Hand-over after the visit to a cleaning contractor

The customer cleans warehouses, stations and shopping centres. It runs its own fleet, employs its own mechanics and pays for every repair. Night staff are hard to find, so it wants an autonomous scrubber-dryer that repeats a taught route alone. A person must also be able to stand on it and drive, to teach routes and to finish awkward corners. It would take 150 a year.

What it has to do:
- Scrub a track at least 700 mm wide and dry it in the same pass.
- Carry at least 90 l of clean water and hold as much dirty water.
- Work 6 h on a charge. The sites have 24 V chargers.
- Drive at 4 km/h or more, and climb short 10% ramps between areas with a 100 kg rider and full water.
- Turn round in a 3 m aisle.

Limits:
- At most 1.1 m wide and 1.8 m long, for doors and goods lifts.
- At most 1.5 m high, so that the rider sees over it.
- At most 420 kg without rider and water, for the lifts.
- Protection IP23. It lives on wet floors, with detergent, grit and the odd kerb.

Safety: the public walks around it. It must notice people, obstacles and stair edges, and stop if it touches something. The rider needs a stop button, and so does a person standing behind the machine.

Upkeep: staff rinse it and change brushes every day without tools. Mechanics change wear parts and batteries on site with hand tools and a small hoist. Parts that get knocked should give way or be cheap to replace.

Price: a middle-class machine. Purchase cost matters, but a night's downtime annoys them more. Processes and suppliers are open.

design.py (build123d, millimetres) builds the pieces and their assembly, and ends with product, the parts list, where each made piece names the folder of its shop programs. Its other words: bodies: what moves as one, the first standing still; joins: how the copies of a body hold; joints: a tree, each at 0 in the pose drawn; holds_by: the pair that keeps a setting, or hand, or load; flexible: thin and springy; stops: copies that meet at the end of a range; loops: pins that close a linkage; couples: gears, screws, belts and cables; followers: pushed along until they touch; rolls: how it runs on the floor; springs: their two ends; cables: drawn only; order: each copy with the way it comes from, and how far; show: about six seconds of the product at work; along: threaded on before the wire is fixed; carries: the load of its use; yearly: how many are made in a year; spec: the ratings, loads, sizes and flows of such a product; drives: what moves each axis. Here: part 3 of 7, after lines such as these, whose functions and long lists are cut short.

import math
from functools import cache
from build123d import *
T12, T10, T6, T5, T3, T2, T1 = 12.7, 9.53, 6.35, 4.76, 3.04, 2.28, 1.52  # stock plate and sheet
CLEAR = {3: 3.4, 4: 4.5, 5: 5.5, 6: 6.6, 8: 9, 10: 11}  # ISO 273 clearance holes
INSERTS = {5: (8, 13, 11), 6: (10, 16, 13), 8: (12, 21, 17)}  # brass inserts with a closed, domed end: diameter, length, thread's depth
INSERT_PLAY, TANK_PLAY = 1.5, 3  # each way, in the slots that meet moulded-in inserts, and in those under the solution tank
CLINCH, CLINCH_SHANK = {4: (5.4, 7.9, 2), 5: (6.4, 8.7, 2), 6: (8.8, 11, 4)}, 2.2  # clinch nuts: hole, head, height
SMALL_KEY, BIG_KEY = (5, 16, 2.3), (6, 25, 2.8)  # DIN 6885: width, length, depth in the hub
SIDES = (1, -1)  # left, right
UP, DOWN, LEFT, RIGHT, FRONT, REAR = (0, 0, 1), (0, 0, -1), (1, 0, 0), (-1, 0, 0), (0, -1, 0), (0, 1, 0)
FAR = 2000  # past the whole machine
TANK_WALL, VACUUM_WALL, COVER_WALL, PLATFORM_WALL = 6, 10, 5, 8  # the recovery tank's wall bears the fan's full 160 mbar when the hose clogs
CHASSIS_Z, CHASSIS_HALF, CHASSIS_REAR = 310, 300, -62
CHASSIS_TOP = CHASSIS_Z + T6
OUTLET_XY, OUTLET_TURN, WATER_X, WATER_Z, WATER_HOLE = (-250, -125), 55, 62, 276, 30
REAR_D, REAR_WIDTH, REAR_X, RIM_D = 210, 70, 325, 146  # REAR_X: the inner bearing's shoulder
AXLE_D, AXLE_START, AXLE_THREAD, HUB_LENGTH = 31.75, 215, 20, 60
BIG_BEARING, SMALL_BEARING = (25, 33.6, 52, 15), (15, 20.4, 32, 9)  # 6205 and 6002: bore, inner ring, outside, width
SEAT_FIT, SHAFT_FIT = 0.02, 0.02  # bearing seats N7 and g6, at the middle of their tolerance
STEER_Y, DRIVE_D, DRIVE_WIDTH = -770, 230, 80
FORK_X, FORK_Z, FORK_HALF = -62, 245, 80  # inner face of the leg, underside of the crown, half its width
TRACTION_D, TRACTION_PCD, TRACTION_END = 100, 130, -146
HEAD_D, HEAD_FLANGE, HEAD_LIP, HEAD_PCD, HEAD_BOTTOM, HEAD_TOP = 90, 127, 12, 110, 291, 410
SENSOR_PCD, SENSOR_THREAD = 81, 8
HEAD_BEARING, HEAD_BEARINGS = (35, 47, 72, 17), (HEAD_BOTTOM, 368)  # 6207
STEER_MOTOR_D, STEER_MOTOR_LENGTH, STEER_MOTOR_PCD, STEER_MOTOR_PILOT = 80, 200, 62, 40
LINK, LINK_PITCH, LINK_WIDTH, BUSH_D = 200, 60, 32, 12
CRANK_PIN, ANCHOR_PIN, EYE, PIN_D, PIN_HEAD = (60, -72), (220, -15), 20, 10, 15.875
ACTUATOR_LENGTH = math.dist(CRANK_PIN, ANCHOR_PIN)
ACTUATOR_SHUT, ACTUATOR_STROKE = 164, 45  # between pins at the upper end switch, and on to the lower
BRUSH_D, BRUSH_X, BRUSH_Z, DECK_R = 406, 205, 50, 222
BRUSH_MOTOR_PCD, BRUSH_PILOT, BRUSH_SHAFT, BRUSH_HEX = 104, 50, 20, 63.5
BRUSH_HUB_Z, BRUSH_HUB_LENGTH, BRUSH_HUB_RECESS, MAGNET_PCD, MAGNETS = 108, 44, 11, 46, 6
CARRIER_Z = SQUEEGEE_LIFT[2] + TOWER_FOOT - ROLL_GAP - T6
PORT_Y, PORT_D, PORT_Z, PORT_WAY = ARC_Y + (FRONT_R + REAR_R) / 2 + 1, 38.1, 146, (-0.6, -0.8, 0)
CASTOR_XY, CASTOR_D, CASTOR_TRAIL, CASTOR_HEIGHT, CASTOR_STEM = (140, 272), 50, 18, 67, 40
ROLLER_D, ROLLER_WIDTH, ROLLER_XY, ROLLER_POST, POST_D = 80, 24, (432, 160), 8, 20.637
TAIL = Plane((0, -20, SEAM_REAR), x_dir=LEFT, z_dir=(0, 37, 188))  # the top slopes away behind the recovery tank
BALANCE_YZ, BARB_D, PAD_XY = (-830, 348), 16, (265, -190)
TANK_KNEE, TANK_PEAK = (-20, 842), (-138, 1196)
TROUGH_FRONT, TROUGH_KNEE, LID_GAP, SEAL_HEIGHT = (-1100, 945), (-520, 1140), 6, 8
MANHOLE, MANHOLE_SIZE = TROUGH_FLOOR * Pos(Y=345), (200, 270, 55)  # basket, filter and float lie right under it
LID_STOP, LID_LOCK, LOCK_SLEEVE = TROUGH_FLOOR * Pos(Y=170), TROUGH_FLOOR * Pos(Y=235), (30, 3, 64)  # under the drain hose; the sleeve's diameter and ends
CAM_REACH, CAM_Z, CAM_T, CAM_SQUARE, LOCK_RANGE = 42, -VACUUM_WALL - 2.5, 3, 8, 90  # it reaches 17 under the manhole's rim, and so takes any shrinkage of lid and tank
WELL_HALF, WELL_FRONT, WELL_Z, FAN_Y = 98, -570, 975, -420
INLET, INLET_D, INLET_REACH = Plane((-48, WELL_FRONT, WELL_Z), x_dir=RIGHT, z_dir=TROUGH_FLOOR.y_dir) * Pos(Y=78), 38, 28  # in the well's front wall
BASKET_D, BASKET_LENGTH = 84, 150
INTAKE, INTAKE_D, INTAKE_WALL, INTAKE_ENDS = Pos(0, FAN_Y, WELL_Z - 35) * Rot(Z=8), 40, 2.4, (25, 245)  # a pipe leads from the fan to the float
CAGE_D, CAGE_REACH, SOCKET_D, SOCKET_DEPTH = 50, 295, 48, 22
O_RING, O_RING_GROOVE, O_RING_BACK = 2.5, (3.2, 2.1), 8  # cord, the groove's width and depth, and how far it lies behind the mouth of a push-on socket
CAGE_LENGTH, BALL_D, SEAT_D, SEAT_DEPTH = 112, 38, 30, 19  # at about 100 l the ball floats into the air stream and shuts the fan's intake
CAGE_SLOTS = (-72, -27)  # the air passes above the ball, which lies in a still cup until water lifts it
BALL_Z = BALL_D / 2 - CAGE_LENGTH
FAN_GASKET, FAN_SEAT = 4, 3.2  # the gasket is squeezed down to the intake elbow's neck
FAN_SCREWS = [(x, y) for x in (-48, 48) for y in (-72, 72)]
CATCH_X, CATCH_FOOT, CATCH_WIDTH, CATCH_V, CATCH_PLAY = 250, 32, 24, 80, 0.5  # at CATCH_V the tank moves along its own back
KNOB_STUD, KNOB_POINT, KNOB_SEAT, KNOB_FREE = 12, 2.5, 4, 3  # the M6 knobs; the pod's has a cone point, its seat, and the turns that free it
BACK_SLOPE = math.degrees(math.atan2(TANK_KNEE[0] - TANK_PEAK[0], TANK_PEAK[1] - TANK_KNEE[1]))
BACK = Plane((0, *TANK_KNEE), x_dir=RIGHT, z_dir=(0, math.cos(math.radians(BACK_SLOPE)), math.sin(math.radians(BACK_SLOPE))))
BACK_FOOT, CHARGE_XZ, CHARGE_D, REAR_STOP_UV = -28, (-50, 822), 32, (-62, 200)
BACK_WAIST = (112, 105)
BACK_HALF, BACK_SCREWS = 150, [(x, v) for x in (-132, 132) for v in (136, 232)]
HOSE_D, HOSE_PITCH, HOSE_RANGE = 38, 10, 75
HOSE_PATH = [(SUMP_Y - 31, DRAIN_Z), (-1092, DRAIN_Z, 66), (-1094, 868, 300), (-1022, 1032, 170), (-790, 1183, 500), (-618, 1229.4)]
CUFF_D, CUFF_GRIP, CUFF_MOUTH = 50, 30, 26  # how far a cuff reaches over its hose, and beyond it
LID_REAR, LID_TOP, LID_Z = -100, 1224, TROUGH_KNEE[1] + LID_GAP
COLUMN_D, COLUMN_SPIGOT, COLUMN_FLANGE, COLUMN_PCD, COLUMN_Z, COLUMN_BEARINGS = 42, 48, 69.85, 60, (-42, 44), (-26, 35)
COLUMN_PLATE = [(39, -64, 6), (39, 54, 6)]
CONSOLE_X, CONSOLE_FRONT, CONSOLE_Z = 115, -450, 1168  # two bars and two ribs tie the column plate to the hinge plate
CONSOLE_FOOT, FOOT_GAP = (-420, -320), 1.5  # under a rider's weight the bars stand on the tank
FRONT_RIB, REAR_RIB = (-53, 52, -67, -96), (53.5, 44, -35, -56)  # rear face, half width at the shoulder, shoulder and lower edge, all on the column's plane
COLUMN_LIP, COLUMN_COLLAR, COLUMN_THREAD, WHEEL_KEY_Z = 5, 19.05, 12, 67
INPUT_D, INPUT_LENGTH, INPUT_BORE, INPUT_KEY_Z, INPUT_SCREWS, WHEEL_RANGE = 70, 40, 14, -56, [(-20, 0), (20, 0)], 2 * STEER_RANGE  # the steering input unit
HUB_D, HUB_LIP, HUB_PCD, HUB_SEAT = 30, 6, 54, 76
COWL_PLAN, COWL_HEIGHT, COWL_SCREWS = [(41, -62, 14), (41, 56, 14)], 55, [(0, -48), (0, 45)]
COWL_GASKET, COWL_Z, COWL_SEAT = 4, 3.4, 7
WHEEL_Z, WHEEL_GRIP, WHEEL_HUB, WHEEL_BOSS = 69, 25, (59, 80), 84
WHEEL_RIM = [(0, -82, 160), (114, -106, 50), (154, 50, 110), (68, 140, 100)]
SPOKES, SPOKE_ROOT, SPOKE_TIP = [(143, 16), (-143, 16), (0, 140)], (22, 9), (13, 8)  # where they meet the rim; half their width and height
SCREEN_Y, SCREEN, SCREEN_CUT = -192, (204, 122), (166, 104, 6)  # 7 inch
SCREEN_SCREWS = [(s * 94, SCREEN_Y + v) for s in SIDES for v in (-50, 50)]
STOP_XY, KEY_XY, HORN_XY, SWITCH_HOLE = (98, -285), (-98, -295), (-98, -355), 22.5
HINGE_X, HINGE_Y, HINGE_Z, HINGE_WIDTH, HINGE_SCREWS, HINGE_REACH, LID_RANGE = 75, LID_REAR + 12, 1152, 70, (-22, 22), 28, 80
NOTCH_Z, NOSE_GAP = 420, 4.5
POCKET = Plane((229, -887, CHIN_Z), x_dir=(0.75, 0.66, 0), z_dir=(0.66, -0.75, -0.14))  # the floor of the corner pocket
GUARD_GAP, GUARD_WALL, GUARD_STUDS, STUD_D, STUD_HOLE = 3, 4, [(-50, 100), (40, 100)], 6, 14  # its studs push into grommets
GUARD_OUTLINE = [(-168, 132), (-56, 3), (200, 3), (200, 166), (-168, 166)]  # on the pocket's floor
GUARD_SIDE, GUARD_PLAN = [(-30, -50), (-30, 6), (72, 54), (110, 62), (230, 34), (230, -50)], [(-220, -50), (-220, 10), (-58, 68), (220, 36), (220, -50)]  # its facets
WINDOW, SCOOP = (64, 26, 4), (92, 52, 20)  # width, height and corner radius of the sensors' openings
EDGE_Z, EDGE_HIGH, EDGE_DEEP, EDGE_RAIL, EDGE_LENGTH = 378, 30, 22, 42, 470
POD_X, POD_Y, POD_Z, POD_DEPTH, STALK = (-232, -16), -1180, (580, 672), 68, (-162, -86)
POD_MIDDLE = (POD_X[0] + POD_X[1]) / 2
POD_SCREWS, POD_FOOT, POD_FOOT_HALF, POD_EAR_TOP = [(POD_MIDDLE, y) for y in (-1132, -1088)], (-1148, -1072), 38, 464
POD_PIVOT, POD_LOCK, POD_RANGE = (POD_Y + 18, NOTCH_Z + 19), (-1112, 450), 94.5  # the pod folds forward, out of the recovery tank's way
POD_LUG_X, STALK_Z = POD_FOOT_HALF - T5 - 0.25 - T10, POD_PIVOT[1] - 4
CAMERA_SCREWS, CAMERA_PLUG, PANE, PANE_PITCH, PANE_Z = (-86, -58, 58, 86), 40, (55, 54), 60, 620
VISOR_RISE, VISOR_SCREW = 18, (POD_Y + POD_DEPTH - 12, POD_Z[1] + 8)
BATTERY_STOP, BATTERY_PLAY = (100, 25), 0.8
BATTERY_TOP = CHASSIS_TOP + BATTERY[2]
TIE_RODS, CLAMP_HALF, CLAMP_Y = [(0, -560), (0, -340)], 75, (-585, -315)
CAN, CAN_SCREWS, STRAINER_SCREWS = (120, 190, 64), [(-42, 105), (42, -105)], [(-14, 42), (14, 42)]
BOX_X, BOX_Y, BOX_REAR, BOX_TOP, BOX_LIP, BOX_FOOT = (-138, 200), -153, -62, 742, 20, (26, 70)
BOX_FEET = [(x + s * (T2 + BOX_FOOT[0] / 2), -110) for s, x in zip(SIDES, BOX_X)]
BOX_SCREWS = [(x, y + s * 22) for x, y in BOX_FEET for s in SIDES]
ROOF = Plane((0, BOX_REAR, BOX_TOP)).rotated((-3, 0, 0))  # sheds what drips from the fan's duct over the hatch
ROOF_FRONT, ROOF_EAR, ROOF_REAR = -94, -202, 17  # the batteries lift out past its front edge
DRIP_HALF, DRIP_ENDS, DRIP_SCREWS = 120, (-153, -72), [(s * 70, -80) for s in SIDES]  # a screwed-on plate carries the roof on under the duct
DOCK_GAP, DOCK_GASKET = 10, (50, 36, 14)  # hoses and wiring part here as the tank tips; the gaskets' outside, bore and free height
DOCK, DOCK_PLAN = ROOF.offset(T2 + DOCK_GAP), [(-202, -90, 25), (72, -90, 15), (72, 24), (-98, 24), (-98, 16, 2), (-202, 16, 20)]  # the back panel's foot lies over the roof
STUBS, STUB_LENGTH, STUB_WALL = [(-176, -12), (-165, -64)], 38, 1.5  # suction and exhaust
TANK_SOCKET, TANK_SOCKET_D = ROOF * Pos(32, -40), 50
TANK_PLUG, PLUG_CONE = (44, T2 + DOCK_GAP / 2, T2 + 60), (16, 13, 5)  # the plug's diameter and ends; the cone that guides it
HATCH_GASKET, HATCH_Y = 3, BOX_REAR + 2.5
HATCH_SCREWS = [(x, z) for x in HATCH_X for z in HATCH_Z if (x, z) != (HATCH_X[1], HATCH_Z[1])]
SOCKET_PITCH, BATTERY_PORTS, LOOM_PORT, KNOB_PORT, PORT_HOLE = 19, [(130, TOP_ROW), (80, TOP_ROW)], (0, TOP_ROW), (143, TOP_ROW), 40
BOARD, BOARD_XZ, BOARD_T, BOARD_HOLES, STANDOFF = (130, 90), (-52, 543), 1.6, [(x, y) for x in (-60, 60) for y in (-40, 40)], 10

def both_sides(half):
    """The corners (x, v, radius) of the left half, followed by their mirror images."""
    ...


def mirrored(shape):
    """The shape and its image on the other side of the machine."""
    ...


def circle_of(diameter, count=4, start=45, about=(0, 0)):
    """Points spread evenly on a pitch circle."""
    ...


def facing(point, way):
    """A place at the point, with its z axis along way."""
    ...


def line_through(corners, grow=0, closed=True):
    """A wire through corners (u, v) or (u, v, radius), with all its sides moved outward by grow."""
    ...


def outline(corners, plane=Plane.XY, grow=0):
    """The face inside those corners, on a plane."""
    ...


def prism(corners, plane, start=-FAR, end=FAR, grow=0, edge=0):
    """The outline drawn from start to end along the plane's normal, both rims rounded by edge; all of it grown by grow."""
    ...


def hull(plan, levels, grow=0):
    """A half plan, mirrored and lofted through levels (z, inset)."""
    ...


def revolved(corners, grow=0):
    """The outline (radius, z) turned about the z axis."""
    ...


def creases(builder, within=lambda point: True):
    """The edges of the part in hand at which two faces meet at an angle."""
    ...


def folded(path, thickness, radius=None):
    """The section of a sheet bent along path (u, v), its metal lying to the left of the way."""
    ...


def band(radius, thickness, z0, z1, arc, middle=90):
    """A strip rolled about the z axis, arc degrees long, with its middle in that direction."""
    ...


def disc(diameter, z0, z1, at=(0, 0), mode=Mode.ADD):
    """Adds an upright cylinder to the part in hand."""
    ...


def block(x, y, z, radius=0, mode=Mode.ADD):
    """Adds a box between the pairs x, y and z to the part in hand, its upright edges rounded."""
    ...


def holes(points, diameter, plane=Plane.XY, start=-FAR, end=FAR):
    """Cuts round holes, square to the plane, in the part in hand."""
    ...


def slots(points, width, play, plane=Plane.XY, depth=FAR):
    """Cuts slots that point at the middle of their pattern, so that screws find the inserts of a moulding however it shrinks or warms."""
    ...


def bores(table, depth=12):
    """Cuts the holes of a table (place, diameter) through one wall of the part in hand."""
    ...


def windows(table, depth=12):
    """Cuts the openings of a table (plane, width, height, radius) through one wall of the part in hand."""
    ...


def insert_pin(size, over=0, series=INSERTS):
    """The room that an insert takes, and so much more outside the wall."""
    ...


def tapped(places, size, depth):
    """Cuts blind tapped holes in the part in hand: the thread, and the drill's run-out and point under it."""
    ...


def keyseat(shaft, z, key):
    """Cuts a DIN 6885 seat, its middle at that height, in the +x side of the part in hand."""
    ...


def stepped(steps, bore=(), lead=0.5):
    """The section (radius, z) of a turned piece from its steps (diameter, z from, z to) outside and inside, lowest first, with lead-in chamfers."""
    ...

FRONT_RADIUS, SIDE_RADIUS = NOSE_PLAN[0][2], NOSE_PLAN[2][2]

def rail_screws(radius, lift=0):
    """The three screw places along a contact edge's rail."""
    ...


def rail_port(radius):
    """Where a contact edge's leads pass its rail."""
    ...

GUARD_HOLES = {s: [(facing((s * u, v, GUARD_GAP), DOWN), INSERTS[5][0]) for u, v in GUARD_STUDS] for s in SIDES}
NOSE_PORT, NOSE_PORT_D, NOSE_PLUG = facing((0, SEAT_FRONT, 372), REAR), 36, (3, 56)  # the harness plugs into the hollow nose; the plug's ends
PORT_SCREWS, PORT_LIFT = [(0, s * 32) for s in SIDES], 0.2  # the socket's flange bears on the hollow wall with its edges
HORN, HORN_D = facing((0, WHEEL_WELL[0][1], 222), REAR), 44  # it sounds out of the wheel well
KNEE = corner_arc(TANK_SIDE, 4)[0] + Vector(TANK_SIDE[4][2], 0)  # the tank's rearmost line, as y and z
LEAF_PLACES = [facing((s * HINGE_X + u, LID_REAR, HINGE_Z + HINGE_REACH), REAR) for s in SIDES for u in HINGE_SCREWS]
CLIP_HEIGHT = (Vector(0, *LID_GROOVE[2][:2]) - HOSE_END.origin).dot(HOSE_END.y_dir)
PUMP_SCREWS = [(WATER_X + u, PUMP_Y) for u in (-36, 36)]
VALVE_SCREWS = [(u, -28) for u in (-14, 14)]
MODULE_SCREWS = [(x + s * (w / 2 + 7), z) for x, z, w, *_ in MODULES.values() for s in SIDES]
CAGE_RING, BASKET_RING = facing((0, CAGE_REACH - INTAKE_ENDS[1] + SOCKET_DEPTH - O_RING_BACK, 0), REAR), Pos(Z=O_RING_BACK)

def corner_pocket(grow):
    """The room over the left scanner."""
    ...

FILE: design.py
def make_back_panel():
    on_back = lambda y: (y, TANK_KNEE[1] + (TANK_KNEE[0] - y) / math.tan(math.radians(BACK_SLOPE)))
    (waist, shoulder), sole = BACK_WAIST, DOCK.offset(T3)
    heel, toe = (sole.intersect(Axis((0, y, 0), UP)) for y in (BACK_FOOT, BACK_FOOT - 12))
    with BuildPart() as panel:
        with BuildSketch(Plane.YZ):
            add(outline(folded([(LID_REAR, HINGE_Z - 10), on_back(LID_REAR), on_back(BACK_FOOT), (heel.Y, heel.Z), (toe.Y, toe.Z)], T3)))
        extrude(amount=BACK_HALF, both=True)
        add(mirrored(prism([(waist, -FAR), (FAR, -FAR), (FAR, shoulder), (waist, shoulder, 10)], BACK)), mode=Mode.SUBTRACT)
        fillet(panel.edges().filter_by(Axis.Y), 8)
        add(prism(DOCK_PLAN, DOCK, 0, T3))
        holes(STUBS, PORT_D + 0.2, DOCK, -1, T3 + 1)
        bores([(TANK_SOCKET * Pos(Z=T2 + DOCK_GAP), TANK_SOCKET_D + 0.5)])
        slots(BACK_SCREWS, CLEAR[6], INSERT_PLAY, BACK, 5)
        holes([(s * HINGE_X + u, HINGE_Z - HINGE_REACH) for s in SIDES for u in HINGE_SCREWS], CLINCH[6][0], Plane.XZ)
        holes([CHARGE_XZ], CHARGE_D + 0.5, Plane.XZ)
        holes([REAR_STOP_UV], SWITCH_HOLE, BACK, -5, 5)
        with BuildSketch(BACK):
            with Locations((0, 95)), GridLocations(90, 16, 2, 6):
                SlotOverall(76, 7)  # for the fan motor's cooling air
        extrude(amount=T3, mode=Mode.SUBTRACT)
    return panel.part


def make_hinge_plate():  # inside the lid, it takes the screws of hinges and screen, and spreads the hinges' torque
    rear, top, (width, height, radius) = LID_REAR - COVER_WALL, LID_TOP - COVER_WALL, SCREEN_CUT
    with BuildPart() as plate:
        with BuildSketch(Plane.YZ):
            add(outline(folded([(rear, HINGE_Z + HINGE_REACH - 14), (rear, top), (SCREEN_Y - height / 2 - 16, top)], T5, 9)))
        extrude(amount=CONSOLE_X + T5 + 3, both=True)
        windows([(Plane((0, SCREEN_Y, top)), width + 2, height + 2, radius)])
        holes(SCREEN_SCREWS, 5)
        bores([(place, 6) for place in LEAF_PLACES])
    return plate.part


def make_column_housing():
    outside, width = SMALL_BEARING[2] - SEAT_FIT, SMALL_BEARING[3]
    (bottom, top), (low, high) = COLUMN_Z, COLUMN_BEARINGS
    with BuildPart() as housing:
        add(revolved(stepped([(COLUMN_SPIGOT - 0.4, bottom, 0), (COLUMN_FLANGE, 0, COLUMN_LIP), (COLUMN_D, COLUMN_LIP, top)],
                             [(outside, bottom, low + width), (outside - 4, low + width, high), (outside, high, top)])))  # 6002 seats
        holes(circle_of(COLUMN_PCD), CLEAR[5])
        tapped([facing((*p, bottom), DOWN) for p in INPUT_SCREWS], 4, SENSOR_THREAD + 2)
    return housing.part


def make_column_plate():  # under the pedestal's top
    with BuildPart() as plate:
        with BuildSketch(Plane.XY.offset(-COVER_WALL)):
            add(outline(both_sides(COLUMN_PLATE)))
        extrude(amount=-T6)
        holes([(0, 0)], COLUMN_SPIGOT)
        holes(circle_of(COLUMN_PCD) + COWL_SCREWS, 5)
    return plate.part


def console_rib(rear, half, shoulder, low):
    """A rib from the column plate down the pedestal, and out to the console's bars."""
    with BuildPart() as rib:
        with BuildSketch(Plane.XZ.offset(-rear)):
            add(outline(both_sides([(CONSOLE_X, low), (CONSOLE_X, shoulder), (half, shoulder, 6), (COLUMN_PLATE[0][0] - 5, -COVER_WALL - T6)])))
        extrude(amount=T5)
    return rib.part


def make_front_console_rib():
    return console_rib(*FRONT_RIB)


def make_rear_console_rib():
    return console_rib(*REAR_RIB)


def make_console_bar():
    rear, top, sole, (toe, heel) = LID_REAR - COVER_WALL - T5, LID_TOP - COVER_WALL - T5, TROUGH_KNEE[1] + FOOT_GAP, CONSOLE_FOOT
    with BuildPart() as bar:
        with BuildSketch(Plane.YZ):
            add(outline([(rear, CONSOLE_Z), (rear, top - 12), (rear - 12, top), (CONSOLE_FRONT, top, 4), (CONSOLE_FRONT, CONSOLE_Z, 4), (toe, sole, 10), (heel, sole, 10), (heel + 40, CONSOLE_Z, 20)]))
        extrude(amount=T5)
    return bar.part


def make_column_shaft():
    bore, low, collar, top = SMALL_BEARING[0], COLUMN_BEARINGS[0], WHEEL_HUB[0] - HUB_LIP, WHEEL_HUB[1] - 0.5
    with BuildPart() as shaft:
        add(revolved(stepped([(INPUT_BORE - SHAFT_FIT, INPUT_KEY_Z - 12, low - 4), (bore - SHAFT_FIT, low - 4, COLUMN_Z[1]), (COLUMN_COLLAR, COLUMN_Z[1], collar), (bore - SHAFT_FIT, collar, top)], lead=0.2)))  # slides into two 6002
        add(band(14.3 / 2, 2, low - 1.1, low, 360), mode=Mode.SUBTRACT)  # DIN 471 groove
        keyseat(bore, WHEEL_KEY_Z, SMALL_KEY)
        keyseat(INPUT_BORE, INPUT_KEY_Z, SMALL_KEY)
        tapped([Pos(Z=top)], 6, COLUMN_THREAD)
    return shaft.part


def make_wheel_hub():  # the hand wheel lies on its flange
    (seat, top), bore = WHEEL_HUB, SMALL_BEARING[0]
    with BuildPart() as hub:
        add(revolved(stepped([(COLUMN_FLANGE, seat - HUB_LIP, seat), (HUB_D, seat, top)], [(bore, seat - HUB_LIP, top)])))
        block((0, bore / 2 + SMALL_KEY[2]), (-SMALL_KEY[0] / 2, SMALL_KEY[0] / 2), (0, FAR), mode=Mode.SUBTRACT)  # DIN 6885 keyway
        holes(circle_of(HUB_PCD), 6)
    return hub.part


def make_column_cowl():
    flange, barrel, top = COLUMN_FLANGE / 2 + 1, COLUMN_D / 2 + 1, WHEEL_HUB[0] - HUB_LIP - 3
    with BuildPart() as cowl:
        add(hull(COWL_PLAN, [(COWL_Z, -1), (COWL_HEIGHT, -13)]))
        chamfer(cowl.edges().group_by(Axis.Z)[-1], 5)
        add(revolved([(0, 0), (flange, 0), (flange, 10), (barrel, 25), (barrel, top), (flange + 1, top), (flange + 1, COWL_HEIGHT), (0, COWL_HEIGHT)]), mode=Mode.SUBTRACT)
        holes(COWL_SCREWS, CLEAR[5])
        holes(COWL_SCREWS, 10.5, start=COWL_SEAT)
    return cowl.part


def make_cowl_gasket():
    with BuildPart() as gasket:
        with BuildSketch():
            add(outline(both_sides(COWL_PLAN), grow=1.5))
        extrude(amount=COWL_GASKET)
        holes([(0, 0)], COLUMN_FLANGE + 2)
        holes(COWL_SCREWS, CLEAR[5])
    return gasket.part


# ================================================================ fittings of the nose
def edge_rail(radius):
    with BuildPart() as rail:
        add(band(radius, T3, -EDGE_RAIL / 2, EDGE_RAIL / 2, math.degrees((EDGE_LENGTH + 16) / radius)))
        fillet(rail.edges().group_by(SortBy.LENGTH)[0], 16)
        bores([(rail_port(radius), 10), *((place, CLEAR[5]) for place in rail_screws(radius))])
    return rail.part


def make_front_edge_rail():
    return edge_rail(FRONT_RADIUS)


def make_side_edge_rail():
    return edge_rail(SIDE_RADIUS)


@cache
def guard_form(side, wall=0):
    with BuildPart() as guard:
        add(POCKET.to_local_coords(corner_pocket(-GUARD_GAP - wall)))
        for corners, plane in ((GUARD_OUTLINE, Plane.XY), (GUARD_SIDE, Plane.YZ), (GUARD_PLAN, Plane.XZ)):
            add(prism(corners, plane, grow=-wall), mode=Mode.INTERSECT)
        fillet(creases(guard), 6 - wall)
        if side < 0:
            mirror(about=Plane.YZ, mode=Mode.REPLACE)
    return guard.part


def corner_guard(side):
    with BuildPart() as guard:
        add(guard_form(side))
        add(guard_form(side, GUARD_WALL), mode=Mode.SUBTRACT)
        bores(GUARD_HOLES[side])
    return guard.part


def make_left_guard():
    return corner_guard(1)


def make_right_guard():
    return corner_guard(-1)


def make_pod_front():
    (right, left), (low, high) = POD_X, POD_Z
    with BuildPart() as front:
        with BuildSketch(Plane.XZ.offset(-POD_Y)):
            add(outline([(STALK[0], STALK_Z, 4), (STALK[1], STALK_Z, 4), (STALK[1], low - 42, 20), (left - 22, low, 10), (left, low, 4), (left, high, 2 * T2),
                         (right, high, 2 * T2), (right, low, 4), (right + 22, low, 10), (STALK[0], low - 42, 20)]))
        extrude(amount=-T6)
        windows([(Plane((POD_MIDDLE, POD_Y, PANE_Z), x_dir=LEFT, z_dir=FRONT), 2 * PANE_PITCH + PANE[0] + 8, PANE[1] + 8, 4)])
    return front.part


def make_pod_lug():
    back, sole, (y, z) = POD_Y + T6, NOTCH_Z + 2 * T5 + 0.5, POD_LOCK
    with BuildPart() as lug:
        with BuildSketch(Plane.YZ):
            add(outline([(back, STALK_Z), (POD_PIVOT[0] - 4, sole, 6), (y + 12, sole, 8), (y + 12, z + 10, 10), (back, z + 40)]))
        extrude(amount=T10)
        holes([POD_PIVOT], 6, Plane.YZ)
        holes([POD_LOCK], KNOB_SEAT, Plane.YZ)  # the knob's point wedges into it with the pod upright
    return lug.part


def make_pod_foot():  # the stalk stands against its ears
    (front, rear), back, (y, z) = POD_FOOT, POD_Y + T6, POD_PIVOT
    with BuildPart() as foot:
        with BuildSketch(Plane.XZ):
            add(outline(folded([(-POD_FOOT_HALF, POD_EAR_TOP), (-POD_FOOT_HALF, NOTCH_Z), (POD_FOOT_HALF, NOTCH_Z), (POD_FOOT_HALF, POD_EAR_TOP)], T5)))
        extrude(amount=FAR)
        add(prism([(front, 0), (rear, 0), (rear, POD_EAR_TOP - 20, 6), (rear - 20, POD_EAR_TOP, 6), (back, POD_EAR_TOP, 2), (back, z + 12), (y - 9, z + 8),
                   (y - 9, z - 9, 8), (front, z - 9)], Plane.YZ), mode=Mode.INTERSECT)
        holes([POD_PIVOT], 8.1, Plane.YZ)
        holes([POD_LOCK], 6, Plane.YZ, 0)
        holes([(0, y) for _, y in POD_SCREWS], CLEAR[6])
    return foot.part


def make_pod_hood():
    (right, left), (low, high), rear = POD_X, POD_Z, POD_Y + POD_DEPTH
    with BuildPart() as hood:
        with BuildSketch(Plane.XZ.offset(-POD_Y - T6)):
            add(outline(folded([(left, low), (left, high), (right, high), (right, low)], T2)))
        extrude(amount=T6 - POD_DEPTH)
        for edge, tab in ((left, left - T2), (right, right)):  # the sides run up past the top, as tabs for the visor
            block((edge - 10 * T2, edge + 10 * T2), (rear - 26, rear), (high - 2 * T2, high), mode=Mode.SUBTRACT)
            add(prism([(rear - 22, low), (rear, low), (rear, high + 16, 4), (rear - 22, high + 16, 4)], Plane.YZ, tab, tab + T2))
        holes([VISOR_SCREW], CLEAR[5], Plane.YZ)
        holes([(POD_MIDDLE + u, POD_Y + 20) for u in CAMERA_SCREWS], CLEAR[5])
    return hood.part


def make_pod_visor():
    (right, left), (low, high), rear, top = POD_X, POD_Z, POD_Y + POD_DEPTH, POD_Z[1] + VISOR_RISE
    with BuildPart() as visor:
        with BuildSketch(Plane.YZ.offset(right)):
            add(outline(folded([(rear - 34, top), (rear, top), (rear, low)], T2)))
        extrude(amount=left - right)
        for edge in POD_X:
            block((edge - 4 * T2, edge + 4 * T2), (rear - 34, rear + T2), (top - 8, FAR), mode=Mode.SUBTRACT)
        with BuildSketch(Plane.XZ.offset(34 - rear)):  # ears, between the hood's tabs
            add(outline(folded([(left - T2, high + 1), (left - T2, top + T2), (right + T2, top + T2), (right + T2, high + 1)], T2)))
        extrude(amount=-29)
        holes([VISOR_SCREW], CLINCH[5][0], Plane.YZ)
    return visor.part


# ================================================================ battery bay and electronics
def make_battery_stop():
    length, height = BATTERY_STOP
    with BuildPart() as stop:
        with BuildSketch(Plane.YZ):
            add(outline(both_sides([(length / 2, 0), (length / 2, height, 8)])))
        extrude(amount=T6)
    return stop.part


def make_battery_clamp():
    with BuildPart() as clamp:
        with BuildSketch(Plane.XY.offset(BATTERY_TOP)):
            add(outline(both_sides([(CLAMP_HALF, y, 10) for y in CLAMP_Y])))
        extrude(amount=T6)
        holes(TIE_RODS, CLEAR[8])
    return clamp.part


def make_electronics_box():  # closed all round; its front wall takes the drives' heat
    (right, left), rear = BOX_X, BOX_REAR - T5
    with BuildPart() as box:
        with BuildSketch(Plane.XY.offset(CHASSIS_TOP)):
            add(outline(folded([(right, rear), (right, BOX_Y), (left, BOX_Y), (left, rear)], T2)))
        extrude(amount=BOX_TOP)
        split(bisect_by=ROOF, keep=Keep.BOTTOM)
        holes(MODULE_SCREWS, CLINCH[4][0], Plane.XZ)
        holes([(BOARD_XZ[0] + u, BOARD_XZ[1] + v) for u, v in BOARD_HOLES], 4.2, Plane.XZ)  # clinch standoffs
        holes(BATTERY_PORTS, 22, Plane.XZ)  # for the isolator's studs
        holes([LOOM_PORT], PORT_HOLE, Plane.XZ)
    return box.part


def box_opening(inset, radius):
    """The outline of the box's rear face, drawn in all round."""
    (right, left), low, high = BOX_X, CHASSIS_TOP + inset, BOX_TOP - inset
    return [(right + inset, low, radius), (left - inset, low, radius), (left - inset, high, radius), (right + inset, high, radius)]


def make_box_frame():
    with BuildPart() as frame:
        with BuildSketch(Plane.XZ.offset(-BOX_REAR)):
            add(outline(box_opening(0, 0)))
            add(outline(box_opening(BOX_LIP, 5)), mode=Mode.SUBTRACT)
        extrude(amount=T5)
        holes(HATCH_SCREWS, 5, Plane.XZ)
    return frame.part


def make_box_roof():
    with BuildPart() as roof:
        with BuildSketch(ROOF):
            add(outline([(ROOF_EAR, ROOF_FRONT, 5), (BOX_X[1] + 2, ROOF_FRONT, 5), (BOX_X[1] + 2, ROOF_REAR, 5), (ROOF_EAR, ROOF_REAR, 5)]))
        extrude(amount=T2)
        bores([(TANK_SOCKET, TANK_SOCKET_D + 0.5)])
        holes(STUBS, PORT_D + 0.2, ROOF)
        holes(DRIP_SCREWS, CLINCH[5][0], ROOF)
    return roof.part


def make_drip_plate():
    with BuildPart() as plate:
        with BuildSketch(ROOF.offset(T2)):
            add(outline(both_sides([(DRIP_HALF, v, 5) for v in DRIP_ENDS])))
        extrude(amount=T1)
        holes(DRIP_SCREWS, CLEAR[5], ROOF)
    return plate.part


def make_hose_stub():
    with BuildPart() as tube:
        with BuildSketch():
            Circle(PORT_D / 2)
            Circle(PORT_D / 2 - STUB_WALL, mode=Mode.SUBTRACT)
        extrude(amount=-STUB_LENGTH)
    return tube.part


def make_dock_gasket():  # closed-cell sponge
    outside, bore, height = DOCK_GASKET
    with BuildPart() as gasket:
        with BuildSketch():
            Circle(outside / 2)
            Circle(bore / 2, mode=Mode.SUBTRACT)
        extrude(amount=height)
    return gasket.part


def make_box_foot():
    with BuildPart() as foot:
        with BuildSketch():
            RectangleRounded(*BOX_FOOT, 3)
        extrude(amount=T10)
        holes([(0, y - BOX_FEET[0][1]) for _, y in BOX_SCREWS[:2]], 6)
    return foot.part


def make_hatch_gasket():
    with BuildPart() as gasket:
        with BuildSketch(Plane.XZ.offset(-BOX_REAR)):
            add(outline(box_opening(2, 6)))
            add(outline(box_opening(BOX_LIP, 5)), mode=Mode.SUBTRACT)
        extrude(amount=-HATCH_GASKET)
        holes(HATCH_SCREWS, CLEAR[5], Plane.XZ)
    return gasket.part


def make_hatch():
    with BuildPart() as hatch:
        with BuildSketch(Plane.XZ.offset(-HATCH_Y)):
            add(outline(box_opening(2, 6)))
        extrude(amount=-T2)
        holes(HATCH_SCREWS, CLEAR[5], Plane.XZ)
        holes([KNOB_PORT], PORT_HOLE, Plane.XZ)
    return hatch.part


def make_tank_catch():  # a knob on the recovery tank clamps it; loosened, the knob lifts out of the open slot
    face, y = BACK.offset(CATCH_PLAY), KNEE.X + 3
    top, knee, heel, toe = face.from_local_coords((0, CATCH_V + 12)), face.intersect(Axis((0, y, 0), UP)), TAIL.intersect(Axis((0, y, 0), UP)), TAIL.from_local_coords((0, CATCH_FOOT + 12))
    with BuildPart() as catch:
        with BuildSketch(Plane.YZ):
            add(outline(folded([(p.Y, p.Z) for p in (top, knee, heel, toe)], T5)))
        extrude(amount=CATCH_WIDTH / 2, both=True)
        holes([(0, CATCH_FOOT)], CLEAR[6], TAIL, -5, 10)
        with BuildSketch(face):
            with Locations((0, CATCH_V + 12)):
                SlotCenterToCenter(32, CLEAR[6], rotation=90)
        extrude(amount=T5, mode=Mode.SUBTRACT)
    return catch.part


def make_function_board():
    with BuildPart() as board:
        with BuildSketch():
            Rectangle(*BOARD)
        extrude(amount=BOARD_T)
        holes(BOARD_HOLES, 3.2)
    return board.part


# ================================================================ standard parts
def hexagon(across, z0, z1):
    with BuildPart() as bar:
        with BuildSketch(Plane.XY.offset(z0)):
            RegularPolygon(across / 2, 6, major_radius=False)
        extrude(amount=z1 - z0)
    return bar.part


def screw(size, length, head, key, start=0):
    """A screw from its head's section (radius, z), with a hexagon socket."""
    top = head[-1][1]
    with BuildPart() as bolt:
        add(revolved([(0, -length), (size / 2 - 0.6, -length), (size / 2, 0.6 - length), (size / 2, start), *head, (0, top)]))
        add(hexagon(key, top - 0.5 * key - 0.3, top), mode=Mode.SUBTRACT)
    return bolt.part


def make_cap_screw(size, length):  # ISO 4762
    head, key = {3: (5.5, 2.5), 4: (7, 3), 6: (10, 5), 8: (13, 6), 10: (16, 8), 12: (18, 10)}[size]
    return screw(size, length, [(head / 2, 0), (head / 2, 0.9 * size), (head / 2 - 0.08 * size, size)], key)


def make_button_screw(size, length):  # ISO 7380
    head, key, high = {5: (9.5, 3, 2.75), 6: (10.5, 4, 3.3)}[size]
    return screw(size, length, [(head / 2, 0), (head / 2, 0.55 * high, 0.7 * high), (0.24 * head, high)], key)


def make_shoulder_screw(diameter, length):  # ISO 7379
    size, thread, head, high, key = {8: (6, 11, 13, 5.5, 4), 10: (8, 13, 16, 7, 5), 12: (10, 16, 18, 9, 6)}[diameter]
    guide = diameter / 2 - 0.02
    return screw(size, thread, [(guide, 0), (guide, length), (head / 2, length), (head / 2, length + high - 0.6), (head / 2 - 0.6, length + high)], key)


def make_ring(bore, outside, z0, z1):  # washers, bearing rings, standoffs, magnets, studding
    with BuildPart() as ring:
        disc(outside, z0, z1)
        if bore:
            holes([(0, 0)], bore)
    return ring.part


def make_nut(size, across, height, collar=0):
    with BuildPart() as nut:
        add(hexagon(across, 0, height))
        if collar:
            disc(across - 1, height, height + collar)
        holes([(0, 0)], size)
    return nut.part


def make_clinch_nut(size):
    """Its head lies on the back of the sheet, at z = 0."""
    hole, head, height = CLINCH[size]
    return turned((hole, -CLINCH_SHANK, 0), (head, 0, height), bore=[(size, -CLINCH_SHANK, height)], lead=0.2)


def make_blind_nut():
    """A clinch nut M5 with a closed end."""
    hole, head, _ = CLINCH[5]
    with BuildPart() as nut:
        add(turned((hole, -CLINCH_SHANK, 0), (head, 0, 8), lead=0.2))
        holes([(0, 0)], 5, end=6)
    return nut.part


def make_bearing(sizes):
    bore, inner, outside, width = sizes
    return make_ring(bore, inner, 0, width), make_ring(inner + 0.2, outside, 0, width)


def make_circlip(groove, thickness, lug, back):  # DIN 471
    with BuildPart() as ring:
        with BuildSketch():
            with Locations((0, 0.2 * back)):
                Circle(groove / 2 + 0.8 * back)
            with Locations((0, -0.3 * groove)):
                Rectangle(2.8 * lug, groove, align=(Align.CENTER, Align.MAX))
            Circle(groove / 2 + lug, mode=Mode.INTERSECT)
            Circle(groove / 2, mode=Mode.SUBTRACT)
            Rectangle(0.95 * lug, groove, align=(Align.CENTER, Align.MAX), mode=Mode.SUBTRACT)
        extrude(amount=thickness)
    return ring.part


def make_e_clip():  # DIN 6799, 8
    with BuildPart() as clip:
        add(make_ring(8, 16, 0, 1))
        block((0, 10), (-3.3, 3.3), (0, 1), mode=Mode.SUBTRACT)
    return clip.part


def make_flanged_bush(bore, outside, flange, thickness, length):
    with BuildPart() as bush:
        add(revolved(stepped([(flange, -thickness, 0), (outside, 0, length)], [(bore + 0.04, -thickness, length)], 0.2)))
    return bush.part

def make_insert(size, series=INSERTS):
    with BuildPart() as insert:
        add(insert_pin(size, series=series))
        disc(size, -series[size][2], 0, mode=Mode.SUBTRACT)
    return insert.part


def make_grommet(hole, wall):
    return turned((hole + 6, -wall - 2, -wall), (hole, -wall, 0), (hole + 6, 0, 2), bore=[(hole - 6, -wall - 2, 2)], lead=0.5)


def make_star_knob(diameter=40, size=8, stud=20, point=0):  # DIN 6336
    hub = 0.325 * diameter
    with BuildPart() as knob:
        with BuildSketch(Plane.XY.offset(hub)) as star:
            Circle(diameter / 2)
            with PolarLocations(0.56 * diameter, 7):
                Circle(0.15 * diameter, mode=Mode.SUBTRACT)
            fillet(star.vertices(), 0.06 * diameter)
        extrude(amount=hub)
        fillet(knob.edges().group_by(Axis.Z)[-1], 0.05 * diameter)
        disc(size + 6, 0, hub)
        disc(size, -stud, 0)
        if point:
            chamfer(knob.edges().group_by(Axis.Z)[0], point)
    return knob.part


# ================================================================ bought units
def turned(*steps, bore=(), lead=1):
    """A round bought piece from its steps (diameter, z from, z to)."""
    with BuildPart() as piece:
        add(revolved(stepped(steps, bore, lead)))
    return piece.part


def stub(point, way, diameter, length, bore=0):
    """Adds a socket, gland or hose tail to the part in hand."""
    add(facing(point, way) * make_ring(bore, diameter, 0, length))


def make_tyre(rim, diameter, z0, z1):
    with BuildPart() as tyre:
        add(revolved([(rim / 2, z0), (diameter / 2, z0, 14), (diameter / 2, z1, 14), (rim / 2, z1)]))
    return tyre.part


def make_rear_wheel():
    rim, seat, (_, _, outside, width) = RIM_D / 2, (BIG_BEARING[2] - SEAT_FIT) / 2, BIG_BEARING
    with BuildPart() as wheel:
        add(revolved([(seat, 0), (36, 0), (36, 26, 4), (rim - 7, 26, 4), (rim - 7, -5), (rim, -5), (rim, REAR_WIDTH - 5), (rim - 7, REAR_WIDTH - 5), (rim - 12, 50, 5), (40, 50, 5), (36, HUB_LENGTH), (seat, HUB_LENGTH)]))
        disc(outside, width, HUB_LENGTH - width)
        holes([(0, 0)], outside - 6)
    return wheel.part


def make_traction_gearbox():
    with BuildPart() as gearbox:
        add(turned((150, FORK_X, FORK_X + 16), (110, FORK_X + 16, 22)))
        holes(circle_of(TRACTION_PCD, 6, 0), 8)
    return gearbox.part


def make_traction_brake():
    with BuildPart() as brake:
        add(turned((80, TRACTION_END + 8, TRACTION_END + 28)))
        stub((0, 36, TRACTION_END + 18), REAR, 16, 12)
    return brake.part


def make_drive_hub():
    half = DRIVE_WIDTH / 2
    with BuildPart() as hub:
        add(revolved([(55.2, -half), (84, -half), (84, half), (76, half), (70, 30, 6), (36, 30, 6), (32, half, 4), (0, half), (0, 22.2), (55.2, 22.2)]))
    return hub.part


def make_steering_motor():
    with BuildPart() as motor:
        add(turned((STEER_MOTOR_PILOT, -5, 0), (STEER_MOTOR_D, 0, 80), (STEER_MOTOR_D - 10, 80, STEER_MOTOR_LENGTH)))
        holes([(0, 0)], 18.2, end=20.2)
        holes(circle_of(STEER_MOTOR_PCD), 6, end=13)
        stub((0, 30, 110), REAR, 16, 18)
    return motor.part


def output_shaft(diameter, low, shoulder, top, key_z, key, size):
    """A gearmotor's shaft, with its key seat and a tapped end."""
    with BuildPart() as shaft:
        add(turned((diameter - 0.02, low, shoulder), (diameter + 4 * (diameter // 10), shoulder, top), lead=0.5))
        keyseat(diameter, key_z, key)
        holes([(0, 0)], size, end=low + 2.6 * size)
    return shaft.part


def make_angle_sensor():
    with BuildPart() as sensor:
        add(turned((HEAD_BEARING[2] - 0.2, -6, 0), (HEAD_D, 0, 3), (44, 3, 18)))
        holes(circle_of(SENSOR_PCD), CLEAR[4])
        stub((0, 18, 11), REAR, 12, 14)
    return sensor.part


def make_actuator_case():
    with BuildPart() as case:
        add(prism([(-12, -12, 11), (12, -12, 11), (12, 15), (-12, 15)], Plane.YZ, -EYE / 2, EYE / 2))
        block((-21, 21), (-16, 57), (14, 44), 16)
        disc(30, 44, ACTUATOR_SHUT - 26)
        disc(36, 44, 104, (0, 37))
        holes([(0, 0)], EYE + 0.2, start=45)
        holes([(0, 0)], PIN_D, Plane.YZ)
        stub((-16.5, 17, 44), UP, 8, 6)
    return case.part


def make_actuator_rod():
    with BuildPart() as rod:
        add(turned((EYE, ACTUATOR_LENGTH - ACTUATOR_SHUT + 46, ACTUATOR_LENGTH + 12)))
        holes([(0, ACTUATOR_LENGTH)], PIN_D, Plane.YZ)
    return rod.part


def make_brush_gearbox():
    with BuildPart() as gearbox:
        block((-55, 55), (-60, 60), (0, 92), 14)
        fillet(gearbox.edges().group_by(Axis.Z)[-1], 10)
        disc(BRUSH_PILOT, -4, 0)
        holes([(0, 0)], 28.2, end=30.2)
        holes(circle_of(BRUSH_MOTOR_PCD), 8, end=19)
    return gearbox.part


def make_brush_motor():
    with BuildPart() as motor:
        add(facing((0, 60, 52), REAR) * turned((84, 0, 10), (100, 10, 140), (92, 140, 160), lead=2))
        stub((0, 210, 52), RIGHT, 16, 56)
    return motor.part


def make_brush_block():
    radius, low, seat = BRUSH_D / 2, BRUSH_Z + 38, BRUSH_HUB_Z
    with BuildPart() as brush:
        add(revolved([(0, low), (radius, low), (radius, low + 14, 4), (130, low + 16), (128, seat + 14), (124, seat + 14), (122, low + 8), (62, low + 8), (52, seat + 26, 4), (0, seat + 26)]))
        add(hexagon(BRUSH_HEX + 0.4, seat, seat + 30), mode=Mode.SUBTRACT)
        disc(60, seat - 2, seat, mode=Mode.SUBTRACT)
        holes(circle_of(206, 10), 16)  # the water runs through to the floor
    return brush.part


def make_bristles():
    with BuildPart() as bristles:
        add(revolved([(116, BRUSH_Z), (BRUSH_D / 2, BRUSH_Z), (BRUSH_D / 2 - 8, BRUSH_Z + 38), (120, BRUSH_Z + 38)]))
    return bristles.part


def make_water_valve():
    with BuildPart() as valve:
        block((-20, 20), (-18, 18), (0, 30), 4)
        block((-22, 22), (-36, -14), (0, 3), 4)
        disc(30, 30, 58)
        for way in (LEFT, RIGHT, REAR):
            stub(Vector(way) * 17 + Vector(0, 0, 15), way, 10, 18, 6)
        holes(VALVE_SCREWS, CLEAR[5])
    return valve.part


def make_nozzle():
    with BuildPart() as nozzle:
        disc(8, -8, 0)
        add(hexagon(14, 0, 22))
        stub((0, 0, 15), RIGHT, 10, 24)
        holes([(0, 0)], 5, end=17)
        holes([(0, 15)], 5, Plane.YZ, end=0)
    return nozzle.part


def make_strainer():
    with BuildPart() as strainer:
        block((-30, 30), (-14, 14), (0, 60), 4)
        block((-24, 24), (0, 52), (0, 4), 6)
        stub((0, -14, 33), FRONT, 48, 80)  # the bowl
        stub((-12, 14, 40), REAR, 14, 10)
        block((-20, 26), (24, 30), (33, 47), 2)  # the cock's lever
        for z in (16, 42):
            stub((-30, 0, z), RIGHT, 10, 20, 6)
        slots(STRAINER_SCREWS, CLEAR[6], INSERT_PLAY)
    return strainer.part


def make_water_pump():
    top = CHASSIS_Z - WATER_Z
    with BuildPart() as pump:
        block((-44, 44), (-14, 14), (top - 3, top), 5)
        block((-18, 18), (-14, 14), (10, top))
        add(facing((0, 32, 0), FRONT) * turned((56, 0, 32), (46, 32, 92)))
        stub((0, 30, 0), REAR, 10, 22, 6)
        stub((-24, 16, 0), RIGHT, 10, 22, 6)
        holes([(x - WATER_X, 0) for x, _ in PUMP_SCREWS], CLEAR[5])
    return pump.part


def make_tank_fitting(hole, wall, flange, tail, length):
    """A spin-weld hose tail."""
    return turned((hole, -wall, 0), (flange, 0, 4), (tail, 4, length), bore=[(tail - 4, -wall, length)], lead=0.4)


def make_outlet_elbow():
    drop = CHASSIS_TOP - WATER_Z
    with BuildPart() as elbow:
        add(turned((BARB_D, -TANK_WALL, 0), (BARB_D + 10, 0, 4), (BARB_D, 4, drop + 8), lead=0.4))
        stub((0, 0, drop), LEFT, 10, 24)
        holes([(0, 0)], 9, end=drop + 4)
        holes([(0, drop)], 7, Plane.YZ, start=0)
    return elbow.part


def make_suction_elbow():
    rise = PORT_Z - CARRIER_Z
    with BuildPart() as elbow:
        with BuildSketch():
            Circle(PORT_D / 2)
            Circle(PORT_D / 2 - 1.5, mode=Mode.SUBTRACT)
        sweep(path=Plane.XZ * line_through([(0, 0), (0, rise, PORT_D), (PORT_D + 35, rise)], closed=False))
    return elbow.part


def make_roller():
    with BuildPart() as roller:
        add(revolved([(5.05, 0), (11, 0), (14, 4), (28, 4), (31, 0), (ROLLER_D / 2, 0, 6), (ROLLER_D / 2, ROLLER_WIDTH, 6), (31, ROLLER_WIDTH), (28, ROLLER_WIDTH - 4), (14, ROLLER_WIDTH - 4), (11, ROLLER_WIDTH), (5.05, ROLLER_WIDTH)]))
    return roller.part


def make_turnbuckle():
    with BuildPart() as link:
        for end, way in ((0, REAR), (LINK, FRONT)):
            stub((0, end, 0), LEFT, 28, 14)
            stub((7, end, 0), way, 10, 50)
            add(facing((7, end, 0), way) * hexagon(17, 39, 44))  # lock nut
        add(facing((7, 0, 0), REAR) * hexagon(15, 44, LINK - 44))
        holes([(0, 0), (LINK, 0)], 10, Plane.YZ)
    return link.part


def make_castor_stem():
    return turned((36, CASTOR_HEIGHT - 6, CASTOR_HEIGHT), (10, CASTOR_HEIGHT, CASTOR_HEIGHT + CASTOR_STEM), lead=0.5)


def make_castor_fork():
    axle, top = CASTOR_D / 2, CASTOR_HEIGHT - 6
    with BuildPart() as fork:
        disc(38, top - 6, top)
        add([prism([(-13, top - 3), (13, top - 3), (CASTOR_TRAIL + 10, axle - 8, 5), (CASTOR_TRAIL - 6, axle - 8, 5)], Plane.YZ, x, x + 2) for x in (-13, 11)])
        stub((-15, CASTOR_TRAIL, axle), LEFT, 6, 30)
    return fork.part


def make_castor_wheel():
    with BuildPart() as wheel:
        add(revolved([(3.05, -10.5), (CASTOR_D / 2, -10.5, 4), (CASTOR_D / 2, 10.5, 4), (3.05, 10.5)]))
    return wheel.part


def make_drain_hose():
    path = Plane.YZ * line_through(HOSE_PATH, closed=False)
    ribs = 2 * round(path.length / HOSE_PITCH)
    across = lambda t, diameter: Wire.make_circle(diameter / 2, Plane(path @ t, x_dir=LEFT, z_dir=path % t))
    with BuildPart() as hose:
        add(Solid.make_loft([across(k / ribs, HOSE_D - 5 * (k % 2)) for k in range(ribs + 1)], ruled=True))
        sweep(Face(across(0, HOSE_D - 8)), path=path, mode=Mode.SUBTRACT)
    return hose.part


def make_hose_clamp():
    with BuildPart() as clamp:
        add(make_ring(CUFF_D, CUFF_D + 1.6, 0, 12))
        block((-11, 11), (CUFF_D / 2 + 0.2, CUFF_D / 2 + 10), (0, 12), 3)
    return clamp.part


def make_hose_clip():
    with BuildPart() as clip:
        add(facing((0, -8, CLIP_HEIGHT), REAR) * make_ring(0, CUFF_D + 6, 0, 16))
        block((-7, 7), (-8, 8), (0, CLIP_HEIGHT))
        holes([(0, CLIP_HEIGHT)], CUFF_D, Plane.XZ)
        block((1.5 - CUFF_D / 2, CUFF_D / 2 - 1.5), (-9, 9), (CLIP_HEIGHT, FAR), mode=Mode.SUBTRACT)
        holes([(0, 0)], CLEAR[5])
        holes([(0, 0)], 10, start=5)
    return clip.part


def make_lid_seal():
    width, length, radius = MANHOLE_SIZE
    with BuildPart() as seal:
        for reach, low, high in ((10, 0, 2.5), (3, 2.5, SEAL_HEIGHT), (0, -VACUUM_WALL, 0), (3, -VACUUM_WALL - 3, -VACUUM_WALL)):  # flange, sponge lip, neck, bead
            add(make_pane(width + 2 * reach, length + 2 * reach, low, high, radius + reach))
        add(make_pane(width - 8, length - 8, -FAR, FAR, radius - 4), mode=Mode.SUBTRACT)
    return seal.part


def make_lamp_lens():
    width, height, radius = WINDOW
    with BuildPart() as lens:
        add(make_pane(width - 4, height - 4, -6, 10, radius - 2))
        fillet(lens.edges().group_by(Axis.Z)[-1], 1.5)
    return lens.part


def make_vacuum_motor():
    with BuildPart() as fan:
        block((-62, 62), (-86, 86), (0, 4), 14)
        add(turned((145, 4, 72), (92, 72, 128), (104, 128, 152), lead=4))
        stub((0, 60, 40), REAR, 44, 50, 38)
        stub((0, 42, 100), REAR, 16, 18)
        holes([(0, 0)], 40, end=30)
        holes(FAN_SCREWS, CLEAR[6])
    return fan.part


def make_intake_elbow():
    """Its neck comes up through the well's floor."""
    floor = WELL_Z - INTAKE.position.Z
    with BuildPart() as elbow:
        add(turned((CAGE_D + 6, -SOCKET_D / 2 - 2, floor - VACUUM_WALL), (CAGE_D, floor - VACUUM_WALL, floor + FAN_SEAT), lead=0.5))
        stub((0, 0, 0), FRONT, SOCKET_D, INTAKE_ENDS[0] + SOCKET_DEPTH)
        holes([(0, 0)], INTAKE_D, start=-INTAKE_D / 2)
        holes([(0, 0)], INTAKE_D - 2 * INTAKE_WALL, Plane.XZ, 0)
        holes([(0, 0)], INTAKE_D, Plane.XZ, INTAKE_ENDS[0])
    return elbow.part


def make_o_ring(spigot):
    with BuildPart() as ring:
        Torus((spigot - 0.5 + O_RING) / 2, O_RING / 2)
    return ring.part


def o_ring_groove(place, spigot):
    """Cuts the groove in a socket of the part in hand; the ring seals it, and holds it on its spigot with a hand's force."""
    width, depth = O_RING_GROOVE
    add(place * make_ring(0, spigot + 2 * depth, -width / 2, width / 2), mode=Mode.SUBTRACT)


def make_float_cage():
    """Its socket pushes on the intake pipe; the cap at its foot pulls off and lets the ball out."""
    pipe, bore = CAGE_REACH - INTAKE_ENDS[1], SEAT_D + 2
    with BuildPart() as cage:
        add(turned((CAGE_D - 2, -CAGE_LENGTH - 3, -CAGE_LENGTH), (CAGE_D, -CAGE_LENGTH, SOCKET_D / 2 + 2), lead=0.5))
        stub((0, 0, 0), REAR, SOCKET_D, pipe + SOCKET_DEPTH)
        disc(CAGE_D - 6, -CAGE_LENGTH, -SEAT_DEPTH, mode=Mode.SUBTRACT)
        holes([(0, 0)], SEAT_D, start=BALL_Z, end=bore / 2 + 2)  # the ball's seat
        holes([(0, 0)], bore, Plane.XZ, end=0)
        holes([(0, 0)], INTAKE_D + 0.3, Plane.XZ, end=-pipe)
        o_ring_groove(CAGE_RING, INTAKE_D)
        for turn in (0, 60, 120):
            add(prism(both_sides([(7, z, 4) for z in CAGE_SLOTS]), Plane.XZ.rotated((0, 0, turn))), mode=Mode.SUBTRACT)
        holes([(12, 0)], 5, end=BALL_Z)  # lets the water in under the ball
    return cage.part


def make_float_ball():
    with BuildPart() as ball:
        with Locations((0, 0, BALL_Z)):
            Sphere(BALL_D / 2)
    return ball.part


def make_debris_basket():
    collar, radius, bore = INLET_D / 2 + 4, BASKET_D / 2, (INLET_D + 0.3) / 2
    with BuildPart() as basket:
        add(revolved([(bore, 0), (collar, 0), (collar, 24), (radius, 50), (radius, BASKET_LENGTH, 8), (0, BASKET_LENGTH), (0, BASKET_LENGTH - 2), (radius - 2, BASKET_LENGTH - 2, 6), (radius - 2, 51), (bore, 22)]))
        add([prism(both_sides([(1.5, 58), (1.5, BASKET_LENGTH - 14)]), Plane.XZ.rotated((0, 0, turn))) for turn in range(0, 180, 15)], mode=Mode.SUBTRACT)
        o_ring_groove(BASKET_RING, INLET_D)
    return basket.part


def sleeved_unit(hole, wall, back, front):
    """Adds a round unit, in the rubber sleeve that holds it in a moulding's wall, to the part in hand."""
    add(turned((hole - 4, -back, -wall - 3), (hole + 3, -wall - 3, -wall), (hole + 0.4, -wall, 0), (hole + 8, 0, front), lead=0.5))


def make_horn():
    with BuildPart() as horn:
        sleeved_unit(HORN_D, COVER_WALL, 30, 3)
        holes([(0, 0)], HORN_D - 14, start=-8)
    return horn.part


def make_latch_housing():
    top = LOCK_SLEEVE[2]
    with BuildPart() as housing:
        add(turned((22, -3, top), (28, top, top + 2), lead=0.5))
        holes([(0, 0)], 12.1)
        add(band(5, 4, top - 8.1, top - 3.9, LOCK_RANGE + 30, LOCK_RANGE / 2), mode=Mode.SUBTRACT)  # its ends are the stops
    return housing.part


def make_latch_spindle():
    top = LOCK_SLEEVE[2] + 2
    with BuildPart() as spindle:
        add(turned((12, CAM_Z, top), (26, top, top + 3.5), lead=0.5))
        add(band(8, 2.5, top + 1, top + 3.5, 180), mode=Mode.SUBTRACT)  # beyond this groove lies the ring that turns it, folded flat
        add(band(5, 3.8, top - 10, top - 6, 30, 0))
        block((-CAM_SQUARE / 2, CAM_SQUARE / 2), (-CAM_SQUARE / 2, CAM_SQUARE / 2), (CAM_Z - CAM_T + 0.3, CAM_Z))
        holes([(0, 0)], 5, end=CAM_Z + 9)
    return spindle.part


def make_latch_cam():
    half = CAM_SQUARE / 2 + 0.05
    with BuildPart() as cam:
        block((-10, 10), (-CAM_REACH, 10), (CAM_Z - CAM_T, CAM_Z), 6)
        block((-half, half), (-half, half), (-FAR, FAR), mode=Mode.SUBTRACT)
        chamfer(cam.edges().filter_by(Axis.Y).group_by(SortBy.LENGTH)[-1].group_by(Axis.Z)[-1], 1.5)  # it runs up under the seal's bead
    return cam.part


def make_plug(thread_size, start, end):
    """A cable plug with its coupling ring."""
    with BuildPart() as body:
        add(turned((thread_size + 8, start, start + 24), (thread_size + 2, start + 24, end)))
        holes([(0, 0)], thread_size, end=start + 14)
    return body.part


def plug_cone():
    foot, tip, height = PLUG_CONE
    return Solid.make_cone(foot, tip, height, Plane((0, 0, TANK_PLUG[1])))


def make_tank_socket():
    with BuildPart() as socket:
        add(turned((TANK_SOCKET_D, -12, T2), (TANK_SOCKET_D + 8, T2, TANK_PLUG[1])))
        add(plug_cone())
    return socket.part


def make_tank_plug():
    """Its sprung contacts float in it, and find the socket as the tank comes down."""
    diameter, face, end = TANK_PLUG
    seat = T2 + DOCK_GAP
    with BuildPart() as body:
        add(turned((TANK_SOCKET_D + 8, face, seat), (TANK_SOCKET_D, seat, seat + 15), (diameter, seat + 15, end)))
        add(plug_cone(), mode=Mode.SUBTRACT)
    return body.part


def make_nose_socket():
    with BuildPart() as socket:
        add(turned((NOSE_PORT_D, -22, NOSE_PLUG[0] + 14), lead=0.5))
        block((-22, 22), (-40, 40), (0, NOSE_PLUG[0]), 16)
        holes(PORT_SCREWS, CLEAR[5])
    return socket.part


def make_hand_wheel():
    low, high = WHEEL_HUB
    path = Pos(Z=WHEEL_Z) * line_through(both_sides(WHEEL_RIM))
    with BuildPart() as wheel:
        with BuildSketch(Plane(path @ 0, z_dir=path % 0)):
            Circle(WHEEL_GRIP / 2)
        sweep(path=path)
        for end in map(Vector, SPOKES):
            spoke = Plane((0, 0, WHEEL_Z), x_dir=end.cross(Vector(UP)), z_dir=end)
            loft([spoke.offset(along) * Face(Wire(Edge.make_ellipse(*size))) for along, size in ((HUB_D / 2, SPOKE_ROOT), (end.length, SPOKE_TIP))])
        add(revolved([(0, low), (WHEEL_BOSS / 2, low, 6), (WHEEL_BOSS / 2, high + 3, 8), (0, high + 3)]))
        holes([(0, 0)], HUB_D + 0.4)
        holes(circle_of(HUB_PCD), CLEAR[6])
        holes(circle_of(HUB_PCD), 13, start=HUB_SEAT)
    return wheel.part


def make_wheel_sensor():
    with BuildPart() as case:
        add(turned((INPUT_D, -INPUT_LENGTH, 0)))
        holes([(0, 0)], 24.2, start=4 - INPUT_LENGTH)
        add(band(11, 9, -35.1, -30.9, 2 * WHEEL_RANGE + 20), mode=Mode.SUBTRACT)  # its ends are the stops
        holes(INPUT_SCREWS, CLEAR[4])
        holes(INPUT_SCREWS, 8, end=-4)
        stub((0, INPUT_D / 2 - 2, -20), REAR, 14, 14)
    return case.part


def make_wheel_sensor_rotor():
    with BuildPart() as rotor:
        add(make_ring(INPUT_BORE, 24, 4.1 - INPUT_LENGTH, -1))
        add(band(11, 4.5, -35, -31, 20))
        block((0, INPUT_BORE / 2 + SMALL_KEY[2]), (-SMALL_KEY[0] / 2, SMALL_KEY[0] / 2), (-FAR, 0), mode=Mode.SUBTRACT)  # DIN 6885 keyway
    return rotor.part
